An army medical service has to bring wounded soldiers out of places that a crewed helicopter can't risk and a vehicle can't reach in time. It needs an unmanned, battery-electric rotorcraft that flies one lying casualty to a field hospital. Two medics load it on rough ground, from the litter's end. The hospital has chargers, and the energy store must be changed by hand while the casualty stays aboard. A single rotor failure must not end the flight, and a total loss of control must not kill the casualty.

The maker is a small aircraft firm. It has its own machining, sheet-metal, welding and assembly shops, and ordinary suppliers for castings, forgings, extrusions, composites, formed, moulded and printed plastics, rubber, coatings, circuit boards and catalogue parts.

| Need | Target or limit |
|---|---|
| Payload | 135 kg |
| Loaded hover, a tenth of the charge left | 0.35 h |
| Power drawn in loaded hover | 134 kW |
| Hospital's chargers | 345 V DC nominal |
| Take-off mass | 800 kg at most |
| Circle swept by the rotors | 8 m at most |
| Casualty's height, lying flat | up to 1.85 m |
| Top of the litter's bed at the door | 0.65 m above ground at most |
| Load factor, in gusts and at touchdown | 2.5 |
| Any one rotor stopped | holds a loaded hover within continuous ratings |
| Anything lifted in a battery change | 45 kg at most, two people |
| Weather | IP23, -10 to +40 °C |
| Volume | 10 a year |
| Cost of parts and labour | 250,000 euros at most |

# The design

**What has to be lifted**

The casualty and kit weigh 135 kg. I budget 560 kg for the empty aircraft with its batteries, so 695 kg at take-off. With metal arms and a plastic skin I estimate nearer 764 kg. I size everything for that figure.

**Rotors inside eight metres**

Six single rotors are simplest. But if one stops, the opposite one must idle to keep the balance, and four carry what six did: half as much again each. Twelve rotors cut that to 12/10, or 20% more.

Twelve on one ring, with 0.1 m between tips and 8 m overall, can be 1.56 m across and sweep 23 m². Six coaxial pairs under the same limits could be 2.6 m and cover 32 m², on half as many arms. Pairs win. I take 1,900 mm propellers on a 4,800 mm circle. That sweeps 6.7 m and leaves at least 450 mm between neighbouring discs.

Each pair lifts 764 x 9.81 / 6 = 1,250 N through 2.84 m². Counted as one disc, its ideal power is 1,250^1.5 / √(2 x 1.225 x 2.84) = 16.8 kW, or 101 kW for six. With blade drag I estimate 63 N m on each upper rotor and 56 on each lower one at 1,610 rpm: 6 x 119 x 169 rad/s = 121 kW at the shafts, and 134 kW from the batteries at 90%.

A reducer would allow smaller motors, but adds twelve gearboxes that can each fail. I choose direct-drive outrunners, rated 90 N m and 150 peak. With one rotor out the hardest-worked motor needs 63 x 1.2 = 76 N m. The core has a 79 mm gap radius and is 94 mm long, so the shear at rated torque is 90 / (2π x 0.079² x 0.094) = 24 kPa, moderate for an air-cooled machine. Each pod leans 8 degrees forward about its arm, which costs 1% of the lift and lets the hull fly more nearly level.

**A bed between the batteries**

The store needs 134 x 0.35 / 0.9 = 52 kWh. The chargers set 96 cells in series (96 x 3.6 = 346 V), and six packs of 25 Ah hold 51.8 kWh. Each has 33 kg of cells and about 5 kg of case. Four larger packs would weigh about 57 kg each, over the lifting limit.

Packs laid flat under the litter would raise the bed by 185 mm, to about 0.75 m, which is over the limit. So three stand in each flank and slide out sideways, with the cabin between them. The bed is then 0.56 m high at the door. Each pack has a bow handle over either end, because two people need a hold each, in line with the weight.

The litter is a tray 1,970 mm long that runs in two acetal rails and leaves through a top-hinged tail hatch. Two sprung pins lock it.

**Carrying 2.5 g across the hub**

At 2.5 g each arm lifts 764 x 9.81 x 2.5 / 6 = 3.1 kN at its pod. The middle arms stand 1,980 mm out of their sockets, so they bend with 6.2 kN m. A 100 x 3 mm tube has a section modulus of 21,500 mm³, which gives 290 MPa. In 7075-T6 the factor is 1.7. Carbon tube would save roughly 15 kg of the 36 kg in six arms, 2% of take-off mass. Drawn aluminium is cheaper, and takes cross bolts and a clamp directly. The cost limit decides it.

A hub milled from one block would be mostly chips. Instead, six turned and milled sockets stand between two laser-cut 4 mm plates of 7075, which act as flanges 132 mm apart. The four diagonal arms also pass through saddles at 720 mm, above the battery bays' walls. Backing bars under the deck's corners carry the rivets' pull to the bends of the bays.

Below the deck the frame is folded 5052 sheet: two bays, their ribs and the cabin floor, riveted between flat 6061 bulkheads. At ten a year, laser and press brake need no tools of their own.

The landing gear is two bent bows of 60 x 8 mm tube, welded to skids 2 m apart. At a 2.5 g touchdown each clamp carries 4.7 kN with a lever of 625 mm: 2.9 kN m on 15,100 mm³, or 194 MPa. The welds lie at the bows' ends, where the bending is least.

**A skin that comes off past the arms**

Laminate would be lighter, but ten sets a year of hand lay-up is dear. I form four panels from ASA, 4.5 mm thick. Plastic grows more than the frame, so the panels float on shouldered bushes between foam. On the two long ones, roof and belly, the holes widen away from the middle. The nose and tail have slots open to the seams, so they pull off past arms and struts. The fairings at the roots are sintered PA12: there are ten different ones, too few of each to pay for a mould.

**Current, and the last resort**

Hover draws 134,000 / 345 = 390 A, 65 A from each pack. Every pack has its own 200 A fuse and contactor, and every arm its own 200 A fuse, so a short in an arm takes out that arm alone. Each speed controller has one of 100 A inside. At peak an upper one draws 1,140 / 6 x 63 / 119 = 101 A, so the fuse's melting curve must allow that, or the autopilot must cap it. A 25 mm² pair and a signal lead run down each tube through three foam bungs, which keep them off the wall. The speed controllers bolt to finned plates in the pods' sides, in the propellers' wash.

A rescue parachute for 800 kg sits on the hub under a taped lid. It must not open into turning blades. A separate termination unit therefore drops all six contactors, the controllers brake the rotors, and the rocket fires after 1 s. That costs ½ x 9.81 x 1² = 5 m of height. Whether the blades stand still by then has to be worked out and tested.

I buy motors, propellers, controllers, cell modules, contactors, connectors, avionics, parachute, stays and plungers.

**Putting it together**

The frame is riveted first. The deck, already carrying its sockets and electrics, drops on. Then come belly, landing gear, litter and the finished arms, then top plate, parachute and skin. The cuffs go on the bows before the skids are welded, as they can't pass afterwards. Packs and propellers go on last, and both come off without opening the hull.

**Check against the brief**

- Payload, 135 kg: the sizing includes it; to be tested in flight.
- Hover, 0.35 h at 134 kW: to be tested at 15 °C, where 0.9 x 51.8 / 134 = 0.35 h has no margin; missed at +40 °C, where thinner air asks 134 x √(1.225 / 1.127) = 140 kW and leaves 0.33 h. The shaft power is set only a fifth above the ideal; if hover drew 205 kW, it would last only 0.23 h and miss both targets. This is the largest risk. Larger propellers, on longer arms that clear the open hatch, have to be worked out.
- Chargers: met, 346 V nominal.
- Take-off mass: 695 kg by budget, 764 by estimate; to be weighed.
- Swept circle: met, 6.7 of 8 m.
- Casualty of 1.85 m: met. The mattress is 1.85 m long on the 1.97 m tray; at 1.78 m, a tall casualty's heels would rest on metal. It ends 2 mm short of the finger slots, so they stay open.
- Bed height: met, 0.56 of 0.65 m.
- Loading by two medics: not shown. The tray has one slot of 120 mm at either end, room for one hand. Each end needs a second, and then a trial with the full load.
- 2.5 g: arm tubes and bows have factors of 1.7 and 1.4 under equal shares of the load. Fatigue at the sockets' mouths and a touchdown on one end first have still to be calculated. The hub's joints, the saddles, the gear's clamps, the litter's rails and the skids' welds need a load test.
- One rotor stopped: 76 of 90 N m by estimate; to be tested. If hover drew 205 kW, it would be 76 x 205 / 134 = 116, and the motors would have to grow. With a whole arm out the motors need about 95, enough to land but not to go on. One shorted speed controller would do that by blowing its arm's fuse, so its own must blow first. At half the rating it needs about a quarter of the heat to melt; to be tested with a short.
- Total loss of control: missed close to the ground, where the parachute has no height to open in; higher up, to be tested, and one broken lead at the key would still keep the rocket from firing. Drop tests must give the least height, and below it a second, independent flight controller has to take over and land.
- Battery change: met, 38 of 45 kg.
- IP23 and temperature: to be tested. Gaskets, drip strips and drains are there for it.
- Volume: not shown until the shops' hours for ten a year are added up; the formed panels and the litter rails' profile need tools of their own, the rest mostly drilling jigs.
- Cost: not costed; a priced parts list with labour must be set against the 250,000 euros. Formed skin, metal tubes and folded frame serve it.

Some awkward points need a cure. The rear lower propellers sweep as low as about 0.74 m above the ground on both sides of the loading path, so medics must turn the blades along their arms first. The open hatch passes their discs by only some 20 mm. The rotors must therefore be locked against starting while anyone is near them, by a lock that can't stop them in flight. At the tail, pressing the stop button and taking out the key does this, as the rotors need the key's lead only to start. What holds the rotors while the medics walk up and away has still to be worked out. The model has neither that lock nor the second flight controller.

The parachute needs the key's lead too. Once the contactors drop, the converters are dead, and the backup battery feeds the termination unit through the key switch alone. With the key out or that lead broken, the rotors would stop and the rocket would not fire. So the unit needs a capacitor that carries it through the 1 s and the firing. The model lacks this as well, and without it the key must stay in and turned on throughout the flight.

Leads also cross the top edges of the bulkheads. Some carry the contactors' coil current, and on a single circuit one chafed lead would stop every rotor. So rubber trim goes on both edges before any lead does, and the coils have two separate circuits, one for the three packs of each flank. Each has its own fuse, its own leads, and its own contacts in the stop button and the termination unit. The power board's outlets for lights, sensors and autopilot are fused too, or a short in one could pull down the 24 V that holds all the coils. One break then leaves power to land: 390 / 3 = 130 A a pack in hover, within the 200 A fuses but still to be tested at a tenth of the charge. Full thrust would ask 1,140 / 3 = 380 A of each, so the autopilot must then hold the rotors to 600 A in all.

design.py (build123d, millimetres) builds the pieces and their assembly, and ends with product, the parts list, where each made piece names the folder of its shop programs. Its other words: bodies: what moves as one, the first standing still; joins: how the copies of a body hold; joints: a tree, each at 0 in the pose drawn; stops: copies that meet at the end of a range; loops: pins that close a linkage; cables: drawn only; order: each copy with the way it comes from, and how far; show: about six seconds of the product at work; carries: the load of its use; yearly: how many are made in a year; spec: the ratings, loads, sizes and flows of such a product; drives: what moves each axis; tools: tool points with their payload; balances: it walks, flies, swims or balances. Part 1 of 4:

FILE: design.py
"""Medical evacuation drone: six arms, twelve coaxial rotors, six battery packs and a cabin for one litter."""

import functools
import math
from bisect import bisect
from itertools import accumulate

from build123d import *


# The airframe's origin is the middle of the hub, in the plane of the arms; the nose points to +x.

# ---- Rotor layout
MOTOR_CIRCLE_R = 2400
BEARINGS = (30, 90, 150, 210, 270, 330)
POD_CANT = 8  # every pod leans forward about its arm
PROP_R, PROP_PITCH = 950, 950
PROP_HUB_D, PROP_HUB_H, PROP_SPIGOT_D, PROP_CIRCLE_R = 110, 30, 25, 37.5
PROP_PLATE_D, PROP_PLATE_T = 100, 5
BLADE = [(40, 66, 21), (115, 72, 20), (220, 112, 18), (350, 134, 14), (550, 116, 10), (750, 86, 7), (880, 60, 5), (PROP_R, 26, 2)]  # radius, chord, thickness
BLADE_MOST_TWIST = 26
BLADE_ANGLES = [(0, 70), (40, 115), (20, 130), (-12, 10), (0, 50), (-33, 60)]  # upper and lower blade, from the arm
MOTOR_D, MOTOR_H, MOTOR_BASE_D, MOTOR_CIRCLE, MOTOR_SEAT = 180, 144, 150, 45, 98  # the base and the first part of the stack lie inside the pod
MOTOR_TEETH, MOTOR_POLES, MOTOR_GAP_R, MOTOR_STACK = 24, 28, 79, (20, 114)
MOTOR_BEARING, MOTOR_BEARING_Z, MOTOR_SHOULDER_D, MOTOR_LEAD_Y = (20, 47, 14), (4, 106), 41, 65  # 6204
BELL_T, PHASE_D = 19, 7

# ---- Skin. A row is x, half width, then the heights of crown, shoulder, waist, chine and keel, and how full the roof and the belly are.
SKIN_T = 4.5
SEAM_X, SEAM_GAP = 943, 3  # four formed panels, with room for 40 K of growth
DRIP_STRIP, DRIP_STRIP_Z = (15, 25, 4), 75  # under the roof, under the nose or tail, thickness
HALF_WIDTH, WAIST, FLANK_LEAN = 605, -289, 3
TAIL_X = -1062
REAR_ROW = (-SEAM_X, HALF_WIDTH, 140, -35, WAIST, -800, -958, 0.65, 0.9)
FRONT_ROW = (SEAM_X, HALF_WIDTH, 215, -35, WAIST, -800, -975, 0.65, 0.9)
MID_ROWS = [REAR_ROW, (-315, HALF_WIDTH, 280, -35, WAIST, -700, -955, 0.65, 0.78), (315, HALF_WIDTH, 365, -35, WAIST, -600, -760, 0.65, 0.78), FRONT_ROW]
NOSE_ROWS = [FRONT_ROW, (1100, 598, 165, -90, -310, -795, -966, 0.65, 0.9), (1400, 440, -100, -320, -410, -620, -885, 0.55, 0.62),
             (1600, 200, -300, -370, -390, -420, -500, 0.55, 0.55), (1605, 20, -375, -393, -395, -397, -415, 0.55, 0.55)]
TAIL_ROWS = [REAR_ROW, (-1005, 601, 133, -35, WAIST, -800, -954, 0.65, 0.9), (-1058, 596, 122, -45, WAIST, -795, -946, 0.65, 0.9),
             (TAIL_X, 525, 55, -85, WAIST, -760, -880, 0.65, 0.85)]
ROOF_EDGE, BELLY_EDGE = -66, -512
ARM_HOLE_D, ROOF_NOTCH_Z, ARM_SLOT_D, ARM_SLOT_STEP = 114, (0, -45), 106, 36  # open to the seams, so that each panel comes off past the arms
STRUT_NOTCH_D, STRUT_NOTCH_STEP = 76, 34  # under the cuffs
CHUTE_OPENING, CHUTE_LID, LID_T, LID_TAPE_T = (460, 350, 30), (510, 400), 3, 2
LID_TAPE_W = 10  # it holds the lid with 500 N, and the rocket tears it off
GASKET, GASKET_T, GASKET_GAP, GASKET_X, GASKET_HOLES = (760, 22), 4, 2.6, 470, (-335, 0, 335)
SKIN_SCREW_UP, BUSH_D, BUSH_FLANGE, BUSH_SINK_D = 19, 8, (22, 2), 9
WASHER_T, WASHER_GAP = 3, 2.4  # dense acrylic foam, which outpresses the soft gasket
SKIN_HOLE_D, SKIN_GROWTH = 9.5, 0.006  # holes widen with their distance from the middle, near which a panel is located
CLIP_Z, CLIP_X, CLIP_W, CLIP_FOOT, CLIP_LEG, CLIP_ANGLE, CLIP_RIVETS, CLIP_PAD_T = (-235, -620), 20, 36, 46, 31, 6, (-18, -36), 3.5
STEM_D, STEM_L, STEM_HOLE_D = 15.95, 14, 16
LANDING_LIGHTS = [(985, -350), (1190, 0)]
DRAIN_D, DRAIN_X = 8, (-900, 900)

# ---- Fairings. A row is x along the arm, then the section's limits in y and in z.
POD_T, POD_FLAT, POD_CUT, POD_NECK, POD_SHIFT, POD_WINDOW_D, POD_SEAM = 2.5, 122, 155, -320, 5.7, 120, 0.6
POD_ROWS = [(POD_NECK, -60, 60, -54, 54), (-250, -60, 60, -54, 54), (-170, -55, 55, -45, 45), (-115, -85, 85, -75, 75), (-115, -255, 255, -355, 355),
            (70, -215, 215, -285, 285), (143, -105, 105, -135, 135), (146, -18, 18, -16, 16)]
COLLAR_T, COLLAR_NECK, COLLAR_SCREW, COLLAR_PARKED, FAIRING_GAP = 2.5, 78, 62, 450, 1
COLLAR_ROWS = {
    "front": [(1020, -140, 92, -125, 110), (1130, -135, 85, -135, 100), (1210, -75, 60, -80, 62), (1290, -57, 55, -58, 55), (1390, -54, 54, -54, 54)],
    "middle": [(520, -125, 125, -110, 135), (600, -95, 95, -85, 105), (630, -58, 58, -58, 60), (700, -56, 56, -56, 56), (770, -54, 54, -54, 54)],
    "rear": [(1020, -92, 110, -300, 70), (1210, -90, 105, -400, 66), (1200, -62, 62, -75, 56), (1300, -55, 55, -58, 55), (1390, -54, 54, -54, 54)],
}
CUFF = [(-14, 58), (-8, 80), (-3, 76), (1, 61), (5, 47), (8, 41), (11, 38), (13, 36)]  # degrees along the bow from the skin, radius
CUFF_SCREW, CUFF_PLAY, CUFF_PARKED = 12, 2.8, 90
INSERT_D, INSERT_L, SET_SCREW_L = 6, 4, 8  # M5

# ---- Hub
ARM_D, ARM_T, ARM_ROOT, ARM_TIP = 100, 3, 150, 85
ARM_BORE, ARM_PIN_D, ARM_CABLE_D = 100.3, 8.5, 44
BUNG_D, BUNG_T, BUNG_X = 96, 25, (-2010, -1080, -150)  # from the pod
MAINS_D, MAINS_Z, SIGNAL_D, SIGNAL_Y = 10, 8, 4, -15
SOCKET_R, SOCKET_L, SOCKET_D, SOCKET_WAIST_D, SOCKET_COLLAR, SOCKET_FILLET = 160, 260, 160, 112, 26, 4
SOCKET_FLAT, SOCKET_SCREW_Y, SOCKET_THREAD, SOCKET_SLIT = 64, 36, 18.5, 2
SOCKET_CLAMP_Y, SOCKET_CLAMP_SEAT, SOCKET_CLAMP_THREAD, SOCKET_CLAMP_BORE = 65, 22, 21, 14.5
SOCKET_X = (SOCKET_COLLAR / 2, SOCKET_L - SOCKET_COLLAR / 2)
PLATE_T, DECK_X, DECK_Y, DECK_EAR_Y = 4, 700, 390, 440
DECK_TOP, DECK_UNDER, HUB_TOP = -SOCKET_FLAT, -SOCKET_FLAT - PLATE_T, SOCKET_FLAT + PLATE_T
DECK_RIVET_X, BACKING_RIVET_X, DECK_RIVET_Y = (70, 100, 130, 160, 240, 370, 465, 500, 535), (570, 605, 665, 688), 339  # close to the bay walls
DECK_RIVETS = [(s * x, DECK_RIVET_Y) for x in DECK_RIVET_X + BACKING_RIVET_X for s in (1, -1)]
BACKING, BACKING_X = (20, 6), (558, 700)  # flat bar under a bay's top flange, where a saddle lifts the deck
TOP_PLATE_R, TOP_PLATE_HOLE_D, KEY_HOLE_D = 432, 230, 12
SADDLE_R, SADDLE_T, SADDLE_D, SADDLE_FOOT, SADDLE_SCREW_Y, SADDLE_THREAD = 720, 20, 120, (144, 26), 60, 18

# ---- Pod
WEB_T, WEB_X, WEB_WAIST, WEB_LUG_H, WEB_BORE = 12, 57, 62, 16, 100.2
MOTOR_PLATE_W, MOTOR_PLATE_T, MOTOR_PLATE_HOLE_D, WEB_SCREW_Y, WEB_THREAD = 110, 14, 56, 38, 15
SINK, SINK_T, SINK_SCREW_Z, SINK_THREAD = (160, 230), 8, 45, 12
SINK_GROOVE_W, SINK_GROOVE_DEPTH, SINK_GROOVE_X, SINK_RIM, SINK_CHAMFER = 6, 5, (10, 20, 30, 40, 50), 22, 3
CONTROLLER, CONTROLLER_SCREW_Z = (76, 96, 33), 36
WEB_MID = WEB_X + WEB_T / 2

# ---- Frame
SHEET_T, THIN_T, BULKHEAD_T, FLANGE = 2, 1.5, 3, 24
BAY_X, BAY_WALL, BAY_TOP, BAY_FLOOR, BAY_LIP = SEAM_X - BULKHEAD_T, 325, DECK_UNDER, -508, 30
BAY_WALL_RIVETS, BAY_FLOOR_RIVETS, RIVET_INSET = (-110, -220, -330, -440), (375, 460, 545), 13
LIP_ENDS = (85, 860)  # the upper lip stops short of the arms
RIVET_D, RIVET_HOLE_D = 5, 5.1
TUB_L, TUB_FLOOR, TUB_RIM, TUB_TOP, TUB_RIVET_Z = 2 * (BAY_X - 2 * SHEET_T), -785, -755, -478, -490
TUB_RIVETS, TUB_END_RIVETS = (-850, -570, -240, 0, 240, 570, 850), (-250, -85, 85, 250)
BULKHEAD = [(586, -60), (598, WAIST), (586, -520), (568, -810), (480, -905)]
EDGE_TRIM_L, EDGE_TRIM_T, EDGE_TRIM_LEG = 1130, 2, 8  # over a bulkhead's top edge, where leads cross it
CABIN_HALF, CABIN_TOP, FRONT_SILL = 298, -130, -680
RIB_X, RIB_T, RIB_FLANGE, RIB_RIVETS, RIB_WALL_RIVETS, RIB_HOLE_D = 604, 3, 31, (400, 470, 540), (-110, -230, -350, -460), 140

# ---- Battery packs. A pack's origin is its lower left corner, on the back of its face.
PACK_X, PACK_Y, PACK_Z = (-920, -300, 320), 567, -480
PACK_L, PACK_H, PACK_DEPTH, PACK_END_T = 525, 275, 185, 12
FACE_L, FACE_T, FACE_SCREW_Z, FACE_VENT = 570, 3, (45, 230), (282, 196)
GRIP_SLOT, GRIP_X, GRIP_Z = (90, 22), 545, (55, 220)
HANDLE_PITCH, HANDLE_D, HANDLE_H, HANDLE_BEND_R, HANDLE_OFFSET = 128, 14, 52, 20, 20  # offset bow handle for M5
HANDLE_FOOT, HANDLE_SPIGOT = (34, 26, 6), (8, 1.2)
CASE_SCREW_Y = ((PACK_DEPTH - HANDLE_PITCH) / 2, (PACK_DEPTH + HANDLE_PITCH) / 2)
CASE_THREAD, END_POCKET, END_POCKET_Z, END_POCKET_DEPTH = 12, (140, 92, 9), (-40, 64), 9
GROOVE_Z, GROOVE_W, GROOVE_DEPTH, GROOVE_LEAD = 27, 10.4, 6.5, (8, 1.5)
RAIL_W, RAIL_L, RAIL_TONGUE, RAIL_PLAY, RAIL_SCREWS = 14, 180, (6, 10), 0.5, (-65, 65)
GRILLE, GRILLE_X, GRILLE_WINDOW, GRILLE_PITCH, GRILLE_SCREWS, FILTER_T = (330, 250), 345, (38, 66, 10), (54, 104), (304, 184), 3
COVER, COVER_X, COVER_T, COVER_SCREWS = (152, 255, 22), 90, 2.5, (116, 184)
MONITOR, MONITOR_HOLES, MONITOR_Z, MONITOR_SEAT, BOARD_T = (76, 66), (66, 56), 220, 12, 1.6
MONITOR_PLUGS = {"J1": (10, 20), "J2": (10, -22)}
MODULE, MODULE_CELLS, MODULE_Y, MODULE_POSTS = (500, 170, 215), 24, 94, ((86, 50), (400, 100))  # minus, plus
FUSE, FUSE_AT, LEAD_Z = (90, 28, 28), (260, 100), 232
PLUG, PLUG_X, PLUG_Z, PLUG_SCREW_X, PLUG_WINDOW, PLUG_PIN_X = (90, 44, 14), 100, 240, 36, (52, 28), 14
RISER_Y, GROMMET_D, LEAD_HOLE_D = 352, 34, 20
LATCH_X, LATCH_NOSE, LATCH_W, LATCH_T, LATCH_H, LATCH_BORE, LATCH_WING, LATCH_PLAY = 587, 32, 22, 7.2, 18, 8.2, (21, 6), 1

# ---- Landing gear
GROUND_PITCH = 7  # nose-up on the skids
BOW_D, BOW_T, BOW_R, BOW_X, BOW_Z, BOW_FRONT_DROP = 60, 8, 600, 992, -870, 600
BOW_EXIT = {1: 17, -1: 12}  # degrees round the front and the rear bend at which the bow leaves the hull
BOW_COPE_D, BOW_SHORT = 48.3, 16
SKID_D, SKID_T, SKID_Y, SKID_BEND_R = 48, 2.5, 1000, 200
SKID = [(490, 62), (730, 0), (1105, 0), (1228, 66)]  # from the middle: distance, height
SHOE_L, SHOE_T = 130, 3
CLAMP_Y, CLAMP_T, CLAMP_H, CLAMP_SCREW_X, CLAMP_WALL_Z, CLAMP_THREAD, CAP_T, CLAMP_GAP = 360, 30, 72, 40, (38, 60), 20, 37, 1
POST, POST_Z, POST_RIVETS = (50, 6), (-850, -540), [-553 - 34 * k for k in range(7)]  # angle

# ---- Cabin
DOORWAY, DOORWAY_Z = (600, 524, 30), -521
HATCH, HATCH_Z, HATCH_T, HATCH_DOME, HATCH_DEPTH, HATCH_DRAFT, HATCH_GAP = (640, 588, 63), -511, 3, (606, 534, 50), 28, 20, 3.5  # it swings between the rear propellers
SEAL_T, SEAL_W = 5, 8
HINGE_X, HINGE_Y, HINGE_Z, HINGE_W, HINGE_SCREW_Y, HINGE_SCREW_Z, HATCH_OPENS = TAIL_X - 10, 200, -205, 60, 18, 24, 100
STAY_L, STAY_D, STAY_ROD_D, STAY_TUBE, STAY_EYE, STAY_Y, STAY_DROP = 485, 18, 8, (38, 268), (18, 8), 276, 120  # telescopic stay 8/18
STAY_CATCH = (14, 26, 6)  # width, length, height above the tube
BRACKET_L, BRACKET_H, BRACKET_RISE, BRACKET_PITCH = 64, 25, 14, 48
BRACKETS = {"hatch": (12, 6), "bulkhead": (35, 27)}  # width, and the screws' distance from the stay's side
LOCK_Z, LOCK_D, CAM, CAM_T, CAM_SQUARE, CAM_RAMP = -754, 20, (56, 22), 4, 8, (9, 3.2)
TRAY, TRAY_X, TRAY_Z, TRAY_FOOT = (1970, 520, 50), -60, -775, 25
BEARER, BEARER_X, MATTRESS = (25, 2), (-972.5, -490, 0, 490, 972.5), (1850, 490, 25)
BELT_X, BELT_W, BELT_T = (-560, 60, 560), 50, 2
LITTER_RAIL, LITTER_RAIL_Y, LITTER_RAIL_SCREWS = (1840, 40, 22), 296, (-860, -430, 0, 430, 860)
LITTER_RAIL_SLOT = 18  # a rail is located by the screw next to its plunger, and grows along slots at the others
PIN_D, PIN_X, PIN_Y, PIN_HOLE_D, PIN_LIFT = 6, -890, 277, 7.5, 14
PLUNGER_FLANGE, PLUNGER_SPIGOT, PLUNGER_PITCH, PLUNGER_THREAD = (40, 18, 4.5), (10, 2.5), 30, 12  # index plunger with flange
BUFFER_D, BUFFER_Y, BUFFER_Z, BUFFER_SQUEEZE = 24, 180, -740, 0.5
PANEL_Y, PANEL_Z, PANEL_HOLE_D = 430, -330, 22.5

# ---- Electrics
BUS_D, BUS_T, BUS_SCREW_R, INSULATOR_H, LUG_T, LUG_L, LUG_WIRE_Z = 170, 6, 70, 40, 2, 38, 5.5
BUS_Z = (DECK_TOP + INSULATOR_H, DECK_TOP + 2 * INSULATOR_H + BUS_T)  # minus, plus
ARM_LUG_ANGLE = 8
BUS_ANGLES = [b + a for b in BEARINGS for a in (ARM_LUG_ANGLE, 30)]  # to an arm, from a pack
ARM_FUSE, ARM_FUSE_PITCH, ARM_FUSE_TAG_W = (20, 32), 58, 16  # the body's diameter and length; its tags are as thick as a lug
CONTACTOR_R, CONTACTOR_D, CONTACTOR_H, CONTACTOR_STUD, CONTACTOR_FOOT = 300, 58, 76, 16, 36
UNITS = {"converter": (130, 70, 36), "battery": (150, 80, 40), "termination": (100, 60, 30), "radio": (90, 56, 22), "receiver": (80, 70, 20), "autopilot": (110, 80, 30),
         "fuse": (60, 18, 24)}
FUSE_HOLDER = (230, 30)
UNIT_X, UNIT_Y, UNIT_INSET, TOP_UNIT_R = 605, 165, 15, 335
POWER_BOARD, POWER_HOLES, STANDOFF_H = (110, 130), (98, 118), 12
POWER_PLUGS = {"J1": (-42, 0), "J2": (-20, -52), "J3": (-20, 52), "J4": (-42, -28), "J5": (42, 0), "J6": (42, -32), "J7": (-42, 28), "J8": (-40, -46),
                "J9": (42, 32), "J10": (-42, -14), "J11": (20, -52)}
AUTOPILOT_TRAY, DAMPER_PITCH, DAMPER_D, DAMPER_H = (140, 140), 116, 20, 20
CHUTE, CHUTE_FOOT_D, CHUTE_FOOT_H = (440, 300, 160), 36, 15

# ---- Threads (ISO 262 coarse) and their clearance holes
PITCH = {3: 0.5, 4: 0.7, 5: 0.8, 6: 1, 8: 1.25, 10: 1.5, 20: 2.5}
CLEAR = {3: 3.4, 4: 4.5, 5: 5.5, 6: 6.6, 8: 9, 10: 11}
CLINCH = {4: (5.4, 7.9, 2), 5: (6.4, 8.7, 2), 6: (8.7, 11, 4)}  # shank, body, height
CLINCH_SHANK, SHOULDER_L = 0.9, 10  # the shoulder screws are ISO 7379, 8 x 10

UP, DOWN = (Align.CENTER, Align.CENTER, Align.MIN), (Align.CENTER, Align.CENTER, Align.MAX)
SIDES = (-1, 1)


def sin(degrees):
    return math.sin(math.radians(degrees))


def cos(degrees):
    return math.cos(math.radians(degrees))


def tan(degrees):
    return math.tan(math.radians(degrees))


def at(x, y, z, axis=(0, 0, 1)):
    """A place whose z points along axis: out of a hole, or toward a screw's head."""
    return Plane((x, y, z), z_dir=axis).location


def polar(r, angle, z=0):
    return r * cos(angle), r * sin(angle), z


def grid(pitch_x, pitch_y):
    return [(a * pitch_x / 2, b * pitch_y / 2) for a in SIDES for b in SIDES]


def flank(z):
    """Half the hull's width on the flat flank."""
    return HALF_WIDTH - abs(z - WAIST) * tan(FLANK_LEAN)


# ---- Frames of the repeated units
FLIP, HALF_TURN = Rot(180, 0, 0), Rot(0, 0, 180)
BOTH_WAYS, BOTH_SIDES = (Location(), FLIP), (Location(), HALF_TURN)
ARMS = [Rot(0, 0, b) for b in BEARINGS]
DIAGONALS = [arm for arm, b in zip(ARMS, BEARINGS) if b % 90]
WEDGES = [Rot(0, 0, 180 + 60 * k) for k in range(6)]  # between the arms, one for each pack
PODS = [arm * Pos(MOTOR_CIRCLE_R, 0, 0) * Rot(POD_CANT if b < 180 else -POD_CANT, 0, 0) for arm, b in zip(ARMS, BEARINGS)]
POD_HALVES = [pod * way for pod in PODS for way in BOTH_WAYS]
MOTORS = [half * Pos(0, 0, MOTOR_SEAT) for half in POD_HALVES]
ROTORS = [motor * Rot(0, 0, way * angle) for motor, way, angle in zip(MOTORS, (1, -1) * 6, sum(BLADE_ANGLES, ()))]
SPINS = [way * (-1) ** k for k in range(6) for way in (1, -1)]  # 1 is anticlockwise from above
PACKS = [side * Pos(x, -PACK_Y, PACK_Z) for side in BOTH_SIDES for x in PACK_X]
SOCKETS = [arm * Pos(SOCKET_R, 0, 0) for arm in ARMS]
SADDLES = [arm * Pos(SADDLE_R, 0, 0) for arm in DIAGONALS]
BOWS = {end: Pos(end * BOW_X, 0, BOW_Z) * Rot(0, GROUND_PITCH, 0) for end in SIDES}  # plumb when it stands
BOW_DROP = {1: BOW_FRONT_DROP, -1: BOW_FRONT_DROP - 2 * BOW_X * sin(GROUND_PITCH)}
BOW_SWEEP = {end: math.degrees(math.acos(1 - drop / BOW_R)) for end, drop in BOW_DROP.items()}
BOW_STRAIGHT = {end: SKID_Y - BOW_R * sin(sweep) for end, sweep in BOW_SWEEP.items()}
BOW_SPREAD = BOW_X * cos(GROUND_PITCH)
SKIDS = [BOWS[1] * Pos(-BOW_SPREAD, side * SKID_Y, -BOW_FRONT_DROP) for side in SIDES]
CLAMPS = [end * Pos(BOW_X, side * CLAMP_Y, BOW_Z) for end in BOTH_SIDES for side in SIDES]
LITTER = Pos(TRAY_X, 0, TRAY_Z)
TAIL_FACE = Plane((TAIL_X, 0, 0), x_dir=(0, -1, 0), z_dir=(-1, 0, 0))  # seen from behind
HATCH_FACE = TAIL_FACE.offset(HATCH_GAP).location
STAND = Pos(0, 0, BOW_FRONT_DROP + SKID_D / 2 + SHOE_T - BOW_X * sin(GROUND_PITCH) - BOW_Z * cos(GROUND_PITCH)) * Rot(0, -GROUND_PITCH, 0)

# ---- Hole patterns that two pieces share
SOCKET_SCREWS = [(x, side * SOCKET_SCREW_Y) for x in SOCKET_X for side in SIDES]
MOTOR_SCREWS = [polar(MOTOR_CIRCLE, 90 * k)[:2] for k in range(4)]
PROP_SCREWS = [polar(PROP_CIRCLE_R, 45 + 90 * k)[:2] for k in range(4)]
WEB_SCREWS = grid(2 * WEB_SCREW_Y, 2 * MOTOR_SEAT - MOTOR_PLATE_T)
SADDLE_FEET = [saddle * Pos(0, side * SADDLE_SCREW_Y, DECK_TOP) for saddle in SADDLES for side in SIDES]
SINK_SCREWS = grid(2 * WEB_MID, 2 * SINK_SCREW_Z)
CHUTE_FEET = grid(2 * SOCKET_SCREW_Y, 2 * (SOCKET_R + SOCKET_X[0]))  # on the inner screws of the middle sockets
PACK_ENDS = (PACK_END_T / 2, PACK_L - PACK_END_T / 2)
PACK_BACK = PACK_DEPTH + THIN_T
COVER_PLACE = Plane((COVER_X, -FACE_T, PACK_H / 2), x_dir=(1, 0, 0), z_dir=(0, -1, 0)).location
GRILLE_PLACE = Pos(GRILLE_X - COVER_X, 0, 0) * COVER_PLACE
RAIL_X = (-RAIL_PLAY - RAIL_W / 2, PACK_L + RAIL_PLAY + RAIL_W / 2)
RAILS = [Pos(x, PACK_DEPTH / 2, BAY_FLOOR - PACK_Z) * way for x, way in zip(RAIL_X, BOTH_SIDES)]
RIB_RIVET_X, RIB_BACK = RIB_X - RIB_T - RIVET_INSET - 2, PACK_Y - BAY_WALL - SHEET_T
RIB_RIVET_PLACES = [at(RIB_RIVET_X, PACK_Y - y, z - PACK_Z, (0, 0, way)) for y in RIB_RIVETS for z, way in ((BAY_FLOOR + RIB_T, 1), (BAY_TOP - SHEET_T - RIB_T, -1))]
RIB_RIVET_PLACES += [at(RIB_RIVET_X, RIB_BACK - RIB_T, z - PACK_Z, (0, -1, 0)) for z in RIB_WALL_RIVETS]
LATCH_PLACE = Pos(LATCH_X - COVER_X, -LATCH_PLAY, 0) * COVER_PLACE
CASE_SCREWS, HANDLE_SEATS = ([at(x, y, (way + 1) * PACK_H / 2, (0, 0, way)) for x in PACK_ENDS for y in CASE_SCREW_Y] for way in SIDES)
PLUG_SCREWS = [at(PLUG_X + side * PLUG_SCREW_X, PACK_DEPTH, PLUG_Z, (0, -1, 0)) for side in SIDES]
SOCKET_BLOCK_SCREWS = [at(PLUG_X + side * PLUG_SCREW_X, PACK_Y - BAY_WALL, PLUG_Z, (0, 1, 0)) for side in SIDES]
RISERS = [pack * Pos(PLUG_X, PACK_Y - RISER_Y, BAY_TOP - SHEET_T / 2 - PACK_Z) for pack in PACKS]
TUB_END_Z = TUB_FLOOR - SHEET_T - RIVET_INSET
BAY_END_RIVETS = [(BAY_WALL - RIVET_INSET, z) for z in BAY_WALL_RIVETS] + [(y, BAY_FLOOR - SHEET_T - RIVET_INSET) for y in BAY_FLOOR_RIVETS]
LIP_Z = (BAY_TOP - SHEET_T / 2 + SKIN_SCREW_UP, BAY_FLOOR - SHEET_T / 2 - SKIN_SCREW_UP)
GASKETS = [Plane((end * GASKET_X, -flank(z), z), x_dir=(1, 0, 0), z_dir=(0, -cos(FLANK_LEAN), way * sin(FLANK_LEAN))).location
           for z, way in zip(LIP_Z, (1, -1)) for end in SIDES]  # on the outer skin of the right flank
LIP_SCREWS = [strip * Pos(x, 0, 0) for strip in GASKETS for x in GASKET_HOLES]
LIP_DEPTH = SKIN_T + GASKET_GAP
POSTS = [Pos(end * BAY_X, side * BAY_WALL, 0) * Rot(0, 0, 90 * k) for k, (end, side) in enumerate(((-1, 1), (1, 1), (1, -1), (-1, -1)))]
POST_GAUGE = CLAMP_Y - BAY_WALL
HINGE_PIN, STAY_HEAD = Vector(HINGE_X, 0, HINGE_Z), Vector(TAIL_X - HATCH_GAP - HATCH_DEPTH + BRACKET_RISE, 0, HINGE_Z - STAY_DROP)
STAY_OUT = HINGE_PIN + (STAY_HEAD - HINGE_PIN).rotate(Axis.Y, HATCH_OPENS)  # at the end of its stroke, the stay stops the hatch and latches
STAY_FOOT = Vector(-SEAM_X - BRACKET_RISE, 0, STAY_OUT.Z - math.sqrt(STAY_L ** 2 - (SEAM_X + BRACKET_RISE + STAY_OUT.X) ** 2))
DECK_UNITS = {"converter": [Pos(-UNIT_X, side * UNIT_Y, DECK_TOP) for side in SIDES], "battery": [Pos(UNIT_X, UNIT_Y, DECK_TOP)],
              "termination": [Pos(UNIT_X, -UNIT_Y, DECK_TOP)], "fuse": [Pos(-FUSE_HOLDER[0], side * FUSE_HOLDER[1], DECK_TOP) for side in SIDES]}
TOP_UNITS = {"radio": [Rot(0, 0, a) * Pos(TOP_UNIT_R, 0, HUB_TOP) * Rot(0, 0, 90) for a in (120, 300)], "receiver": [Pos(end * TOP_UNIT_R, 0, HUB_TOP) for end in SIDES]}
CONTACTORS = [wedge * Pos(CONTACTOR_R, 0, DECK_TOP) for wedge in WEDGES]
POWER_PLACE = Pos(-UNIT_X, 0, DECK_UNDER + STANDOFF_H)
POWER_POSTS = [POWER_PLACE * Pos(x, y, 0) for x, y in grid(*POWER_HOLES)]
DAMPERS = [Pos(UNIT_X + x, y, DECK_TOP) for x, y in grid(DAMPER_PITCH, DAMPER_PITCH)]
AUTOPILOT_PLACE = Pos(UNIT_X, 0, DECK_TOP + DAMPER_H + SHEET_T)


def unit_feet(kind):
    return [Pos(side * (UNITS[kind][0] / 2 - UNIT_INSET), 0, 0) for side in SIDES]


def feet_of(units):
    return [place * foot for kind, places in units.items() for place in places for foot in unit_feet(kind)]


DECK_FEET = feet_of(DECK_UNITS) + [c * Pos(side * CONTACTOR_FOOT, 0, 0) for c in CONTACTORS for side in SIDES]


def plan(places):
    return [(p.position.X, p.position.Y) for p in places]


# ---- Features. Each works in the builder that is open.
def turned(*profile, mode=Mode.ADD):
    """Revolves (radius, z) corners about z."""
    with BuildSketch(Plane.XZ) as section:
        Polygon(*profile, align=None)
    revolve(section.sketch, axis=Axis.Z, mode=mode)


def bore(places, d, depth):
    """Holes that go in from each place, against its z."""
    with Locations(*places):
        Cylinder(d / 2, depth, align=DOWN, mode=Mode.SUBTRACT)


def tap(places, d, depth):
    """Blind threads, with the tap drill two pitches deeper."""
    bore(places, d, depth)
    bore(places, d - PITCH[d], depth + 2 * PITCH[d])


def saw_through(places, d, reach):
    """Holes that reach as far to both sides of each place."""
    with Locations(*places):
        Cylinder(d / 2, 2 * reach, mode=Mode.SUBTRACT)


def punch(points, d):
    with Locations(*points):
        Circle(d / 2, mode=Mode.SUBTRACT)


def mirrored(half):
    """An outline from its right half."""
    return [*half, *((-x, y) for x, y in half[::-1])]


def strip(corners, t):
    """The section of a bent sheet about its middle line; the inside radius is one thickness."""
    points = [Vector(*p) for p in corners]
    ways = [(b - a).normalized() for a, b in zip(points, points[1:])]
    pairs = list(zip([ways[0], *ways], [*ways, ways[-1]]))
    mitres = [Vector(-(a + b).Y, (a + b).X) * (t / 2 / (1 + a.dot(b))) for a, b in pairs]
    face = Face(Wire.make_polygon([p - m for p, m in zip(points, mitres)] + [p + m for p, m in zip(points, mitres)][::-1]))
    for p, m, (a, b) in list(zip(points, mitres, pairs))[1:-1]:
        inward = m * math.copysign(1, a.cross(b).Z)
        for corner, radius in ((p + inward, t), (p - inward, 2 * t)):
            face = face.fillet_2d(radius, [min(face.vertices(), key=lambda v: (Vector(v) - corner).length)])
    return face


def flange(heel, out, up, width, leg, t):
    """A square flange on a sheet that runs toward out. heel is the middle of its outer corner."""
    plane = Plane(heel, x_dir=out, z_dir=Vector(out).cross(Vector(up)))
    extrude(plane * strip([(-4 * t, t / 2), (-t / 2, t / 2), (-t / 2, leg)], t), width / 2, both=True)


def slab(x0, x1, y0, y1, z0, z1):
    return Solid.make_box(x1 - x0, y1 - y0, z1 - z0, Plane((x0, y0, z0)))


def largest(shape):
    return max(shape.solids(), key=lambda s: s.volume)


# ---- Lofted bodies
def blend(rows, t):
    """The point at t on the Bezier curve that has these rows as its poles."""
    while len(rows) > 1:
        rows = [[p + (q - p) * t for p, q in zip(a, b)] for a, b in zip(rows, rows[1:])]
    return rows[0]


def hull_section(row, count=36):
    """Evenly spaced points round a hull frame: domed roof, flat leaning flanks, rounded chines."""
    x, half, crown, shoulder, waist, chine, keel, full_roof, full_belly = row

    def quarter(start, end, full):
        y, rise = half - tan(FLANK_LEAN) * abs(start - waist), full * (end - start)
        poles = [(x, y, start), (x, y - tan(FLANK_LEAN) * abs(rise), start + rise), (x, 0.95 * full * y, end), (x, 0, end)]
        return [blend(poles, k / 60) for k in range(61)]

    side = [*quarter(shoulder, crown, full_roof)[::-1], (x, half, waist), *quarter(chine, keel, full_belly)]
    run = [0, *accumulate(math.dist(a, b) for a, b in zip(side, side[1:]))]
    spots = [(bisect(run, s := run[-1] * k / count) - 1, s) for k in range(1, count)]
    left = [Vector(*blend(side[i:i + 2], (s - run[i]) / (run[i + 1] - run[i]))) for i, s in spots]
    ring = [Vector(*side[0]), *left, Vector(*side[-1]), *(Vector(p.X, -p.Y, p.Z) for p in left[::-1])]
    return ring[count // 2:] + ring[:count // 2]


def oval_section(row, count=24):
    """Points round four quarter ellipses about the x axis."""
    x, y0, y1, z0, z1 = row
    turns = [(270 + 360 * k / count) % 360 for k in range(count)]
    return [Vector(x, sin(a) * (y1 if a < 180 else -y0), cos(a) * (z1 if cos(a) > 0 else -z0)) for a in turns]


def lofted(rows, section, wall=0, start=0, end=1, steps=12, closed=False):
    """A smooth solid with the rows as its poles; with wall, the room inside it. A closed room stops one wall short of the far end."""
    way, wires = math.copysign(1, rows[-1][0] - rows[0][0]), []
    for k in range(steps + 1):
        t = start + (end - start) * k / steps
        here, ahead, behind = (section(blend(rows, t + d)) for d in (0, 0.002, -0.002))
        count = len(here)
        normals = [(a - b).cross(here[(i + 1) % count] - here[i - 1]).normalized() * way for i, (a, b) in enumerate(zip(ahead, behind))]
        points = [p - n * wall for p, n in zip(here, normals)]
        if k in (0, steps):
            x = here[0].X - way * wall * (closed and k == steps)
            points = [Vector(x, p.Y, p.Z) for p in points]
        wires.append(Wire(Edge.make_spline(points, periodic=True, parameters=list(range(count + 1)))))
    return Solid.make_loft(wires)


@functools.cache
def mid_body(wall=0):
    return lofted(MID_ROWS, hull_section, wall, -0.03, 1.03, steps=10)


@functools.cache
def nose_body(wall=0):
    return lofted(NOSE_ROWS, hull_section, wall, -0.04, steps=18, closed=True)


@functools.cache
def tail_body(wall=0):
    return lofted(TAIL_ROWS, hull_section, wall, -0.1, steps=10, closed=True)


def between(x0, x1, z0=-1200, z1=600):
    return slab(x0, x1, -900, 900, z0, z1)


@functools.cache
def hull_room():
    """The three lengths of the hull, grown by the gap that fairings keep from it."""
    return {0: mid_body(-FAIRING_GAP) & between(-SEAM_X, SEAM_X), 1: nose_body(-FAIRING_GAP) & between(SEAM_X, 2000),
            -1: tail_body(-FAIRING_GAP) & between(-2000, -SEAM_X)}


def seat(hull, start, way):
    """The place where a line from outside meets the skin; its z points out."""
    point, normal = min(hull.find_intersection_points(Axis(start, way)), key=lambda hit: (hit[0] - Vector(start)).length)
    return Plane(point, z_dir=normal).location


def seat_from(hull, x, y, way):
    """A seat on top (1) or underneath (-1), with its x toward the nose."""
    place = Plane(seat(hull, (x, y, way * 1500), (0, 0, -way)))
    return Plane(place.origin, x_dir=Vector(0, 1, 0).cross(place.z_dir) * way, z_dir=place.z_dir).location


@functools.cache
def fittings(panel):
    """What sits in a stem hole of a panel."""
    if panel == "roof":
        return {"Rod antenna": [seat_from(mid_body(), -300, 0, 1)], "Whip antenna": [seat_from(mid_body(), -860, side * 300, 1) for side in SIDES]}
    if panel == "nose":
        return {"Stub antenna": [seat_from(nose_body(), 1375, 0, 1)], "Rangefinder": [seat_from(nose_body(), 990, 0, -1)],
                "Landing light": [seat_from(nose_body(), x, y, -1) for x, y in LANDING_LIGHTS]}
    return {"Position light": [seat(tail_body(), (-1000, side * 900, -414), (0, -side, 0)) for side in SIDES],
            "Radar altimeter": [seat_from(tail_body(), -992, 0, -1)], "Landing camera": [seat_from(tail_body(), -1010, 395, -1)]}


def stem_holes(panel):
    return [place for places in fittings(panel).values() for place in places]


@functools.cache
def clips(end):
    """The clips that carry the nose (1) or the tail (-1): on the bulkhead's face, under the skin, with y outward and z toward that end."""
    places = []
    for side in SIDES:
        for z in CLIP_Z:
            skin = seat(nose_body() if end > 0 else tail_body(), (end * (SEAM_X + CLIP_X), side * 900, z), (0, -side, 0)).position
            out = Vector(0, side * cos(FLANK_LEAN), math.copysign(sin(FLANK_LEAN), z - WAIST))
            heel = Vector(end * SEAM_X, skin.Y, z) + out * (CLIP_X * tan(CLIP_ANGLE) - LIP_DEPTH)
            places.append(Plane(heel, x_dir=out.cross(Vector(end, 0, 0)), z_dir=(end, 0, 0)).location)
    return places


CLIP_FACE = Plane((0, -CLIP_X * tan(CLIP_ANGLE), CLIP_X), x_dir=(1, 0, 0), z_dir=(0, cos(CLIP_ANGLE), sin(CLIP_ANGLE))).location


def clip_screws(end):
    return [clip * CLIP_FACE * Pos(0, 0, LIP_DEPTH) for clip in clips(end)]


def flank_screws(panel):
    half = len(LIP_SCREWS) // 2
    return [side * screw for side in BOTH_SIDES for screw in (LIP_SCREWS[:half] if panel == "roof" else LIP_SCREWS[half:])]


def skin_holes(places, growing=False):
    """Places and diameters of the holes round the bushes. A long panel grows from its middle."""
    return [(place, SKIN_HOLE_D + growing * math.floor(SKIN_GROWTH * abs(place.position.X))) for place in places]


def saw_skin(holes):
    for d in sorted({d for _, d in holes}):
        saw_through([place for place, size in holes if size == d], d, 2 * SKIN_T)


def arm_crossing(bearing, z=0):
    """Where an arm leaves the hull; z points along the arm."""
    return at(*polar(1130 if bearing % 90 else HALF_WIDTH, bearing, z), polar(1, bearing))


def arm_slots(bearings):
    """Cuts that open the arm holes of the nose or the tail to the seam."""
    return [Rot(0, 0, b) * Pos(0, math.copysign(ARM_SLOT_STEP, sin(2 * b)), 0) * Rot(0, 0, -b) * arm_crossing(b) for b in bearings]


def on_bow(end, side, angle):
    """A place on a bow's bend, in the bow's frame; z points down the strut."""
    return Plane((0, side * (BOW_STRAIGHT[end] + BOW_R * sin(angle)), BOW_R * (cos(angle) - 1)), x_dir=(1, 0, 0), z_dir=(0, side * cos(angle), -sin(angle))).location


def strut_notches(end):
    return [BOWS[end] * on_bow(end, side, BOW_EXIT[end] - 1) * Pos(-end * step, 0, 0) for side in SIDES for step in (0, STRUT_NOTCH_STEP)]


# ---- Skin
def make_roof():
    with BuildPart() as roof:
        add(mid_body() & between(-SEAM_X, SEAM_X, ROOF_EDGE))
        add(mid_body(SKIN_T), mode=Mode.SUBTRACT)
        for z in ROOF_NOTCH_Z:
            saw_through([arm_crossing(b, z) for b in BEARINGS], ARM_HOLE_D, 200)
        with BuildSketch():
            RectangleRounded(*CHUTE_OPENING)
        extrude(amount=400, mode=Mode.SUBTRACT)
        saw_through(stem_holes("roof"), STEM_HOLE_D, 15)
        saw_skin(skin_holes(flank_screws("roof"), growing=True))
    return roof.part


def make_belly():
    with BuildPart() as belly:
        add(mid_body() & between(-SEAM_X, SEAM_X, z1=BELLY_EDGE))
        add(mid_body(SKIN_T), mode=Mode.SUBTRACT)
        saw_skin(skin_holes(flank_screws("belly"), growing=True))
        saw_through(belly_drains(), DRAIN_D, 15)
    return belly.part


def belly_drains():
    return [seat_from(mid_body(), x, 0, -1) for x in DRAIN_X]


def make_nose():
    with BuildPart() as nose:
        add(nose_body() & between(SEAM_X + SEAM_GAP, 2000))
        add(nose_body(SKIN_T), mode=Mode.SUBTRACT)
        saw_through([arm_crossing(b) for b in (30, 330)], ARM_HOLE_D, 200)
        saw_through(arm_slots((30, 330)), ARM_SLOT_D, 200)
        for notch in strut_notches(1):
            saw_through([notch], STRUT_NOTCH_D, 90)
        saw_through(stem_holes("nose"), STEM_HOLE_D, 15)
        saw_skin(skin_holes(clip_screws(1)))
    return nose.part


HINGE_HOLES = [side * HINGE_Y + way * HINGE_SCREW_Y for side in SIDES for way in SIDES]
TAIL_HINGE_HOLES = [TAIL_FACE.location * Pos(y, HINGE_Z + HINGE_SCREW_Z, 0) for y in HINGE_HOLES]
PANEL_HOLES = [TAIL_FACE.location * Pos(side * PANEL_Y, PANEL_Z, 0) for side in SIDES]


def make_tail():
    with BuildPart() as tail:
        add(tail_body() & between(-2000, -SEAM_X - SEAM_GAP))
        add(tail_body(SKIN_T), mode=Mode.SUBTRACT)
        saw_through([arm_crossing(b) for b in (150, 210)], ARM_HOLE_D, 200)
        saw_through(arm_slots((150, 210)), ARM_SLOT_D, 200)
        for notch in strut_notches(-1):
            saw_through([notch], STRUT_NOTCH_D, 90)
        saw_through(stem_holes("tail"), STEM_HOLE_D, 15)
        saw_skin(skin_holes(clip_screws(-1)))
        with BuildSketch(TAIL_FACE):
            with Locations((0, DOORWAY_Z)):
                RectangleRounded(*DOORWAY)
        extrude(amount=2 * SKIN_T, both=True, mode=Mode.SUBTRACT)
        saw_through(TAIL_HINGE_HOLES, CLEAR[5], 2 * SKIN_T)
        saw_through(PANEL_HOLES, PANEL_HOLE_D, 2 * SKIN_T)
    return tail.part


def roof_patch(length, width):
    return slab(-length / 2, length / 2, -width / 2, width / 2, 0, 500)


def make_parachute_lid():
    with BuildPart() as lid:
        add(mid_body(-LID_TAPE_T - LID_T) & roof_patch(*CHUTE_LID))
        add(mid_body(-LID_TAPE_T), mode=Mode.SUBTRACT)
    return lid.part


def make_lid_tape():
    with BuildPart() as tape:
        add(mid_body(-LID_TAPE_T - 0.4) & roof_patch(CHUTE_LID[0] - 6, CHUTE_LID[1] - 6))
        add(mid_body(-0.02), mode=Mode.SUBTRACT)
        add(roof_patch(*(size - 6 - 2 * LID_TAPE_W for size in CHUTE_LID)), mode=Mode.SUBTRACT)
    return tape.part


def make_drip_strip(end):
    """It sticks under the edge of the nose (1) or the tail (-1), and leads rain from the roof's seam to the flanks."""
    (back, ahead, thick), rows, start = DRIP_STRIP, {1: NOSE_ROWS, -1: TAIL_ROWS}[end], {1: -0.04, -1: -0.1}[end]
    outer, inner = (lofted(rows, hull_section, wall, start, -2 * start, steps=4) for wall in (SKIN_T - 0.3, SKIN_T + thick))
    with BuildPart() as drip:
        add(outer & between(*sorted((end * (SEAM_X - back), end * (SEAM_X + ahead))), DRIP_STRIP_Z))
        add(inner, mode=Mode.SUBTRACT)
    return drip.part


@functools.cache
def pod_body(wall=0):
    """The pod's left half lies at y > 0; its middle is set back, so that the rim has draft."""
    whole = lofted(POD_ROWS, oval_section, wall, -0.03, steps=24, closed=True).moved(Pos(0, -POD_SHIFT, 0))
    return whole & slab(-500, 500, -100, POD_FLAT + POD_T - wall, -500, 500)


def on_pod_side(x, z, y=POD_FLAT + POD_T):
    return at(x, y, z, (0, 1, 0))


def make_pod_shell():
    with BuildPart() as shell:
        add(pod_body() & slab(POD_NECK, 500, POD_SEAM / 2, 500, -POD_CUT, POD_CUT))
        add(pod_body(POD_T), mode=Mode.SUBTRACT)
        saw_through([on_pod_side(0, 0)], POD_WINDOW_D, 10)
        saw_through([on_pod_side(x, z) for x, z in SINK_SCREWS], CLEAR[6], 10)
    return shell.part


def collar_screw(kind):
    """The set screw stands on the tube's underside."""
    return at(COLLAR_ROWS[kind][-1][0] - COLLAR_SCREW, 0, -ARM_D / 2 - SET_SCREW_L, (0, 0, -1))


@functools.cache
def make_collar(kind):
    """The fairing at the root of a left arm, in the arm's frame."""
    rows, (bearing, end) = COLLAR_ROWS[kind], {"front": (30, 1), "middle": (90, 0), "rear": (150, -1)}[kind]
    to_arm, lip = Rot(0, 0, -bearing), rows[-1][0]

    def recess(wall):
        return between(-SEAM_X - wall, SEAM_X + wall, z1=ROOF_EDGE + wall).moved(to_arm)

    with BuildPart() as collar:
        add(lofted(rows, oval_section) - recess(0))
        add((lofted(rows, oval_section, COLLAR_T, -0.02) & between(0, lip - COLLAR_NECK)) - recess(COLLAR_T), mode=Mode.SUBTRACT)
        bore([at(lip, 0, 0, (1, 0, 0))], ARM_D + 0.6, 400)
        saw_through([collar_screw(kind)], INSERT_D, 12)
        for length in {0, end}:
            add(hull_room()[length].moved(to_arm), mode=Mode.SUBTRACT)
    return largest(collar.part)


def make_right_collar(kind):
    with BuildPart() as collar:
        mirror(make_collar(kind), Plane.XZ)
    return collar.part


def cuff_screw(end, side):
    return on_bow(end, side, BOW_EXIT[end] + CUFF_SCREW) * at(0, side * (BOW_D / 2 + SET_SCREW_L), 0, (0, side, 0))


@functools.cache
def make_cuff(end):
    """The fairing at the root of a left strut, in the bow's frame."""
    def flare(rows, wall, past=0):
        return Solid.make_loft([Wire.make_circle(r - wall, Plane(on_bow(end, 1, BOW_EXIT[end] + angle - past))) for angle, r in rows])

    with BuildPart() as cuff:
        add(flare(CUFF, 0))
        saw_through([cuff_screw(end, 1)], INSERT_D, 12)
        add(flare(CUFF[:-1], COLLAR_T, 0.2), mode=Mode.SUBTRACT)
        with BuildSketch(Plane(on_bow(end, 1, 0) * Rot(0, 0, -90))):
            Circle(BOW_D / 2 + CUFF_PLAY)
        revolve(axis=Axis((0, BOW_STRAIGHT[end], -BOW_R), (-1, 0, 0)), revolution_arc=45, mode=Mode.SUBTRACT)
        for length in (0, end):
            add(hull_room()[length].moved(BOWS[end].inverse()), mode=Mode.SUBTRACT)
    return largest(cuff.part)


def make_right_cuff(end):
    with BuildPart() as cuff:
        mirror(make_cuff(end), Plane.XZ)
    return cuff.part


def make_skin_gasket():
    with BuildPart() as gasket:
        with BuildSketch():
            RectangleRounded(*GASKET, 2)
            punch([(x, 0) for x in GASKET_HOLES], BUSH_D + 0.5)
        extrude(amount=GASKET_T)
    return gasket.part


def make_clip_gasket():
    with BuildPart() as pad:
        with BuildSketch():
            RectangleRounded(CLIP_W - 8, GASKET[1] - 2, 2)
            punch([(0, 0)], BUSH_D + 0.5)
        extrude(amount=CLIP_PAD_T)
    return pad.part


def make_skin_washer():
    with BuildPart() as washer:
        with BuildSketch():
            Circle(BUSH_FLANGE[0] / 2)
            punch([(0, 0)], BUSH_D + 0.5)
        extrude(amount=WASHER_T)
    return washer.part


BUSH_L = BUSH_FLANGE[1] + WASHER_GAP + LIP_DEPTH


def make_skin_bush():
    """The screw clamps it to the frame; the panel floats between two layers of foam. Its top is at z = 0."""
    (rim, thick), hole = BUSH_FLANGE, CLEAR[4] / 2
    with BuildPart() as bush:
        turned((hole, -BUSH_L), (BUSH_D / 2, -BUSH_L), (BUSH_D / 2, -thick), (rim / 2, -thick), (rim / 2, -1), (rim / 2 - 1, 0), (BUSH_SINK_D / 2, 0), (hole, hole - BUSH_SINK_D / 2))
    return bush.part


def make_skin_clip():
    t = SHEET_T
    heel = -t / 2 / cos(CLIP_ANGLE)
    with BuildPart() as clip:
        corners = [(-CLIP_FOOT, t / 2), (heel - t / 2 * tan(CLIP_ANGLE), t / 2), (heel - CLIP_LEG * tan(CLIP_ANGLE), CLIP_LEG)]
        extrude(Plane.YZ * strip(corners, t), CLIP_W / 2, both=True)
        bore([Pos(0, y, t) for y in CLIP_RIVETS], RIVET_HOLE_D, t)
        bore([CLIP_FACE], CLINCH[4][0], 2 * t)
    return clip.part

# ---- Hub and arms
def make_deck():
    quarter = [(DECK_X, DECK_EAR_Y), (560, DECK_EAR_Y), (520, DECK_Y), (130, DECK_Y), (90, DECK_EAR_Y)]
    with BuildPart() as deck:
        with BuildSketch() as outline:
            Polygon(*mirrored([*((x, -y) for x, y in quarter[::-1]), *quarter]), align=None)
            fillet(outline.vertices(), 12)
            punch(plan(socket * Pos(*p, 0) for socket in SOCKETS for p in SOCKET_SCREWS), CLEAR[10])
            punch([*plan(SADDLE_FEET), (0, 0)], CLEAR[8])
            punch([(x, side * y) for x, y in DECK_RIVETS for side in SIDES], RIVET_HOLE_D)
            punch([p for p in plan(RISERS) if abs(p[0]) < DECK_X], GROMMET_D + 14)
            punch(plan(DECK_FEET + DAMPERS), CLEAR[5])
            punch(plan(POWER_POSTS), 4.2)
        extrude(amount=PLATE_T)
    return deck.part


def make_backing_bar():
    """It takes the pull of the deck's corner rivets to the bend of the bay's flange. Its x is the distance from the hub."""
    (width, thick), (start, end) = BACKING, BACKING_X
    with BuildPart() as bar:
        with BuildSketch():
            with Locations(((start + end) / 2, 0)):
                Rectangle(end - start, width)
            punch([(x, 0) for x in BACKING_RIVET_X], RIVET_HOLE_D)
        extrude(amount=thick)
    return bar.part


def make_top_plate():
    with BuildPart() as plate:
        with BuildSketch() as outline:
            Polygon(*plan(arm * Pos(TOP_PLATE_R, side * (SOCKET_SCREW_Y + 18), 0) for arm in ARMS for side in SIDES), align=None)
            fillet(outline.vertices(), 20)
            punch([(0, 0)], TOP_PLATE_HOLE_D)
            punch([polar(TOP_UNIT_R - 10, a)[:2] for a in (60, 240)], 80)
            punch(plan(socket * Pos(*p, 0) for socket in SOCKETS for p in SOCKET_SCREWS), CLEAR[10])
            punch(plan(socket * Pos(x, SOCKET_CLAMP_Y, 0) for socket in SOCKETS for x in SOCKET_X), KEY_HOLE_D)
            punch(plan(socket * Pos(SOCKET_X[0], 0, 0) for socket in SOCKETS), CLEAR[8])
            punch(plan(feet_of(TOP_UNITS)), CLEAR[5])
        extrude(amount=PLATE_T)
    return plate.part


def make_arm_socket():
    """A slit spool along x, with flats for the two hub plates."""
    r, waist = SOCKET_D / 2, SOCKET_WAIST_D / 2
    with BuildPart() as socket:
        with BuildSketch() as section:
            Polygon((0, ARM_BORE / 2), (SOCKET_L - 1, ARM_BORE / 2), (SOCKET_L, ARM_BORE / 2 + 1), (SOCKET_L, r), (SOCKET_L - SOCKET_COLLAR, r),
                    (SOCKET_L - SOCKET_COLLAR, waist), (SOCKET_COLLAR, waist), (SOCKET_COLLAR, r), (0, r), align=None)
            fillet([v for v in section.vertices() if abs(v.Y - waist) < 0.01], SOCKET_FILLET)
        revolve(axis=Axis.X)
        Box(2 * SOCKET_L + 2, SOCKET_D + 2, 2 * SOCKET_FLAT, mode=Mode.INTERSECT)
        add(slab(-1, SOCKET_L + 1, 0, r + 1, -SOCKET_SLIT / 2, SOCKET_SLIT / 2), mode=Mode.SUBTRACT)
        tap([at(x, y, way * SOCKET_FLAT, (0, 0, way)) for x, y in SOCKET_SCREWS for way in SIDES], 10, SOCKET_THREAD)
        bore([Pos(SOCKET_X[0], 0, r)], ARM_PIN_D, r)
        bore([Pos(SOCKET_X[0], 0, 0)], 8, r)
        with BuildSketch(Plane.XY.offset(SOCKET_CLAMP_SEAT)):
            with Locations(*[(x, SOCKET_CLAMP_Y + SOCKET_CLAMP_BORE) for x in SOCKET_X]):
                SlotCenterToCenter(2 * SOCKET_CLAMP_BORE, SOCKET_CLAMP_BORE, rotation=90)
        extrude(amount=r, mode=Mode.SUBTRACT)
        bore([Pos(x, SOCKET_CLAMP_Y, r) for x in SOCKET_X], CLEAR[8], r)
        tap([Pos(x, SOCKET_CLAMP_Y, 0) for x in SOCKET_X], 8, SOCKET_CLAMP_THREAD)
    return socket.part


def make_arm_saddle():
    with BuildPart() as saddle:
        with BuildSketch() as outline:
            Circle(SADDLE_D / 2)
            with Locations((0, DECK_TOP + SADDLE_FOOT[1] / 2)):
                RectangleRounded(*SADDLE_FOOT, 2)
            fillet([v for v in outline.vertices() if abs(Vector(v).length - SADDLE_D / 2) < 0.01 and v.Y < -1], 6.5)
            punch([(0, 0)], ARM_BORE + 0.2)
        extrude(amount=SADDLE_T)
        tap([at(side * SADDLE_SCREW_Y, DECK_TOP, SADDLE_T / 2, (0, -1, 0)) for side in SIDES], 8, SADDLE_THREAD)
    return saddle.part


def arm_holes(side):
    """Cross holes of a left (1) or right (-1) tube, with their diameters."""
    across = (0, cos(POD_CANT), side * sin(POD_CANT))
    return [(at(SOCKET_R + SOCKET_X[0], 0, 0), ARM_PIN_D), (at(MOTOR_CIRCLE_R, 0, 0, across), ARM_CABLE_D), (at(MOTOR_CIRCLE_R + WEB_MID, 0, 0, across), CLEAR[6])]


def make_arm_tube(side):
    with BuildPart() as tube:
        with BuildSketch(Plane.YZ.offset(ARM_ROOT)):
            Circle(ARM_D / 2)
            punch([(0, 0)], ARM_D - 2 * ARM_T)
        extrude(amount=MOTOR_CIRCLE_R + ARM_TIP - ARM_ROOT)
        for place, d in arm_holes(side):
            saw_through([place], d, ARM_D)
    return tube.part


def make_cable_bung():
    """It grips an arm's three cables, keeps them off the tube's wall and shuts the tube."""
    with BuildPart() as bung:
        with BuildSketch():
            Circle(BUNG_D / 2)
            punch([(0, way * MAINS_Z) for way in SIDES], MAINS_D)
            punch([(SIGNAL_Y, 0)], SIGNAL_D)
        extrude(amount=BUNG_T)
    return bung.part


# ---- Pods
def make_pod_web():
    low, high, post = SINK_SCREW_Z - WEB_LUG_H / 2, SINK_SCREW_Z + WEB_LUG_H / 2, MOTOR_PLATE_W / 2
    quarter = [(WEB_WAIST, low), (POD_FLAT, low), (POD_FLAT, high), (78, high + 5), (post, MOTOR_SEAT)]
    with BuildPart() as web:
        with BuildSketch() as outline:
            Polygon(*mirrored([*((x, -y) for x, y in quarter[::-1]), *quarter]), align=None)
            fillet([v for v in outline.vertices() if abs(v.X) < POD_FLAT - 1 and abs(v.Y) < MOTOR_SEAT - 1], 9)
            punch([(0, 0)], WEB_BORE)
            punch(WEB_SCREWS, CLEAR[6])
        extrude(amount=WEB_T)
        tap([at(side * POD_FLAT, way * SINK_SCREW_Z, WEB_T / 2, (side, 0, 0)) for side in SIDES for way in SIDES], 6, SINK_THREAD)
        saw_through([at(0, 0, WEB_T / 2, (1, 0, 0))], CLEAR[6], WEB_WAIST + 1)
    return web.part


def make_motor_plate():
    with BuildPart() as plate:
        with BuildSketch():
            RectangleRounded(2 * WEB_X, MOTOR_PLATE_W, 2)
            punch([(0, 0)], MOTOR_PLATE_HOLE_D)
            punch(MOTOR_SCREWS, CLEAR[8])
        extrude(amount=MOTOR_PLATE_T)
        tap([at(end * WEB_X, side * WEB_SCREW_Y, MOTOR_PLATE_T / 2, (end, 0, 0)) for end in SIDES for side in SIDES], 6, WEB_THREAD)
    return plate.part


def sink_grooves():
    """Each groove's x, and half the distance between the centres of its ends."""
    inner, straight = SINK[0] / 2 - SINK_RIM, (SINK[1] - SINK[0]) / 2
    return [(side * x, round(straight + math.sqrt(inner ** 2 - x ** 2))) for x in SINK_GROOVE_X for side in SIDES]


def make_heat_sink():
    with BuildPart() as sink:
        with BuildSketch():
            SlotOverall(SINK[1], SINK[0], rotation=90)
            punch(SINK_SCREWS, CLEAR[6])
            punch([(0, way * CONTROLLER_SCREW_Z) for way in SIDES], 5)
        extrude(amount=SINK_T)
        chamfer(sink.faces().sort_by(Axis.Z)[-1].outer_wire().edges(), SINK_CHAMFER)
        with BuildSketch(Plane.XY.offset(SINK_T)):
            for x, half in sink_grooves():
                with Locations((x, 0)):
                    SlotCenterToCenter(2 * half, SINK_GROOVE_W, rotation=90)
        extrude(amount=-SINK_GROOVE_DEPTH, mode=Mode.SUBTRACT)
    return sink.part


def make_hub_washer():
    with BuildPart() as plate:
        with BuildSketch():
            Circle(PROP_PLATE_D / 2)
            punch([(0, 0)], PROP_SPIGOT_D)
            punch(PROP_SCREWS, CLEAR[8])
        extrude(amount=PROP_PLATE_T)
    return plate.part
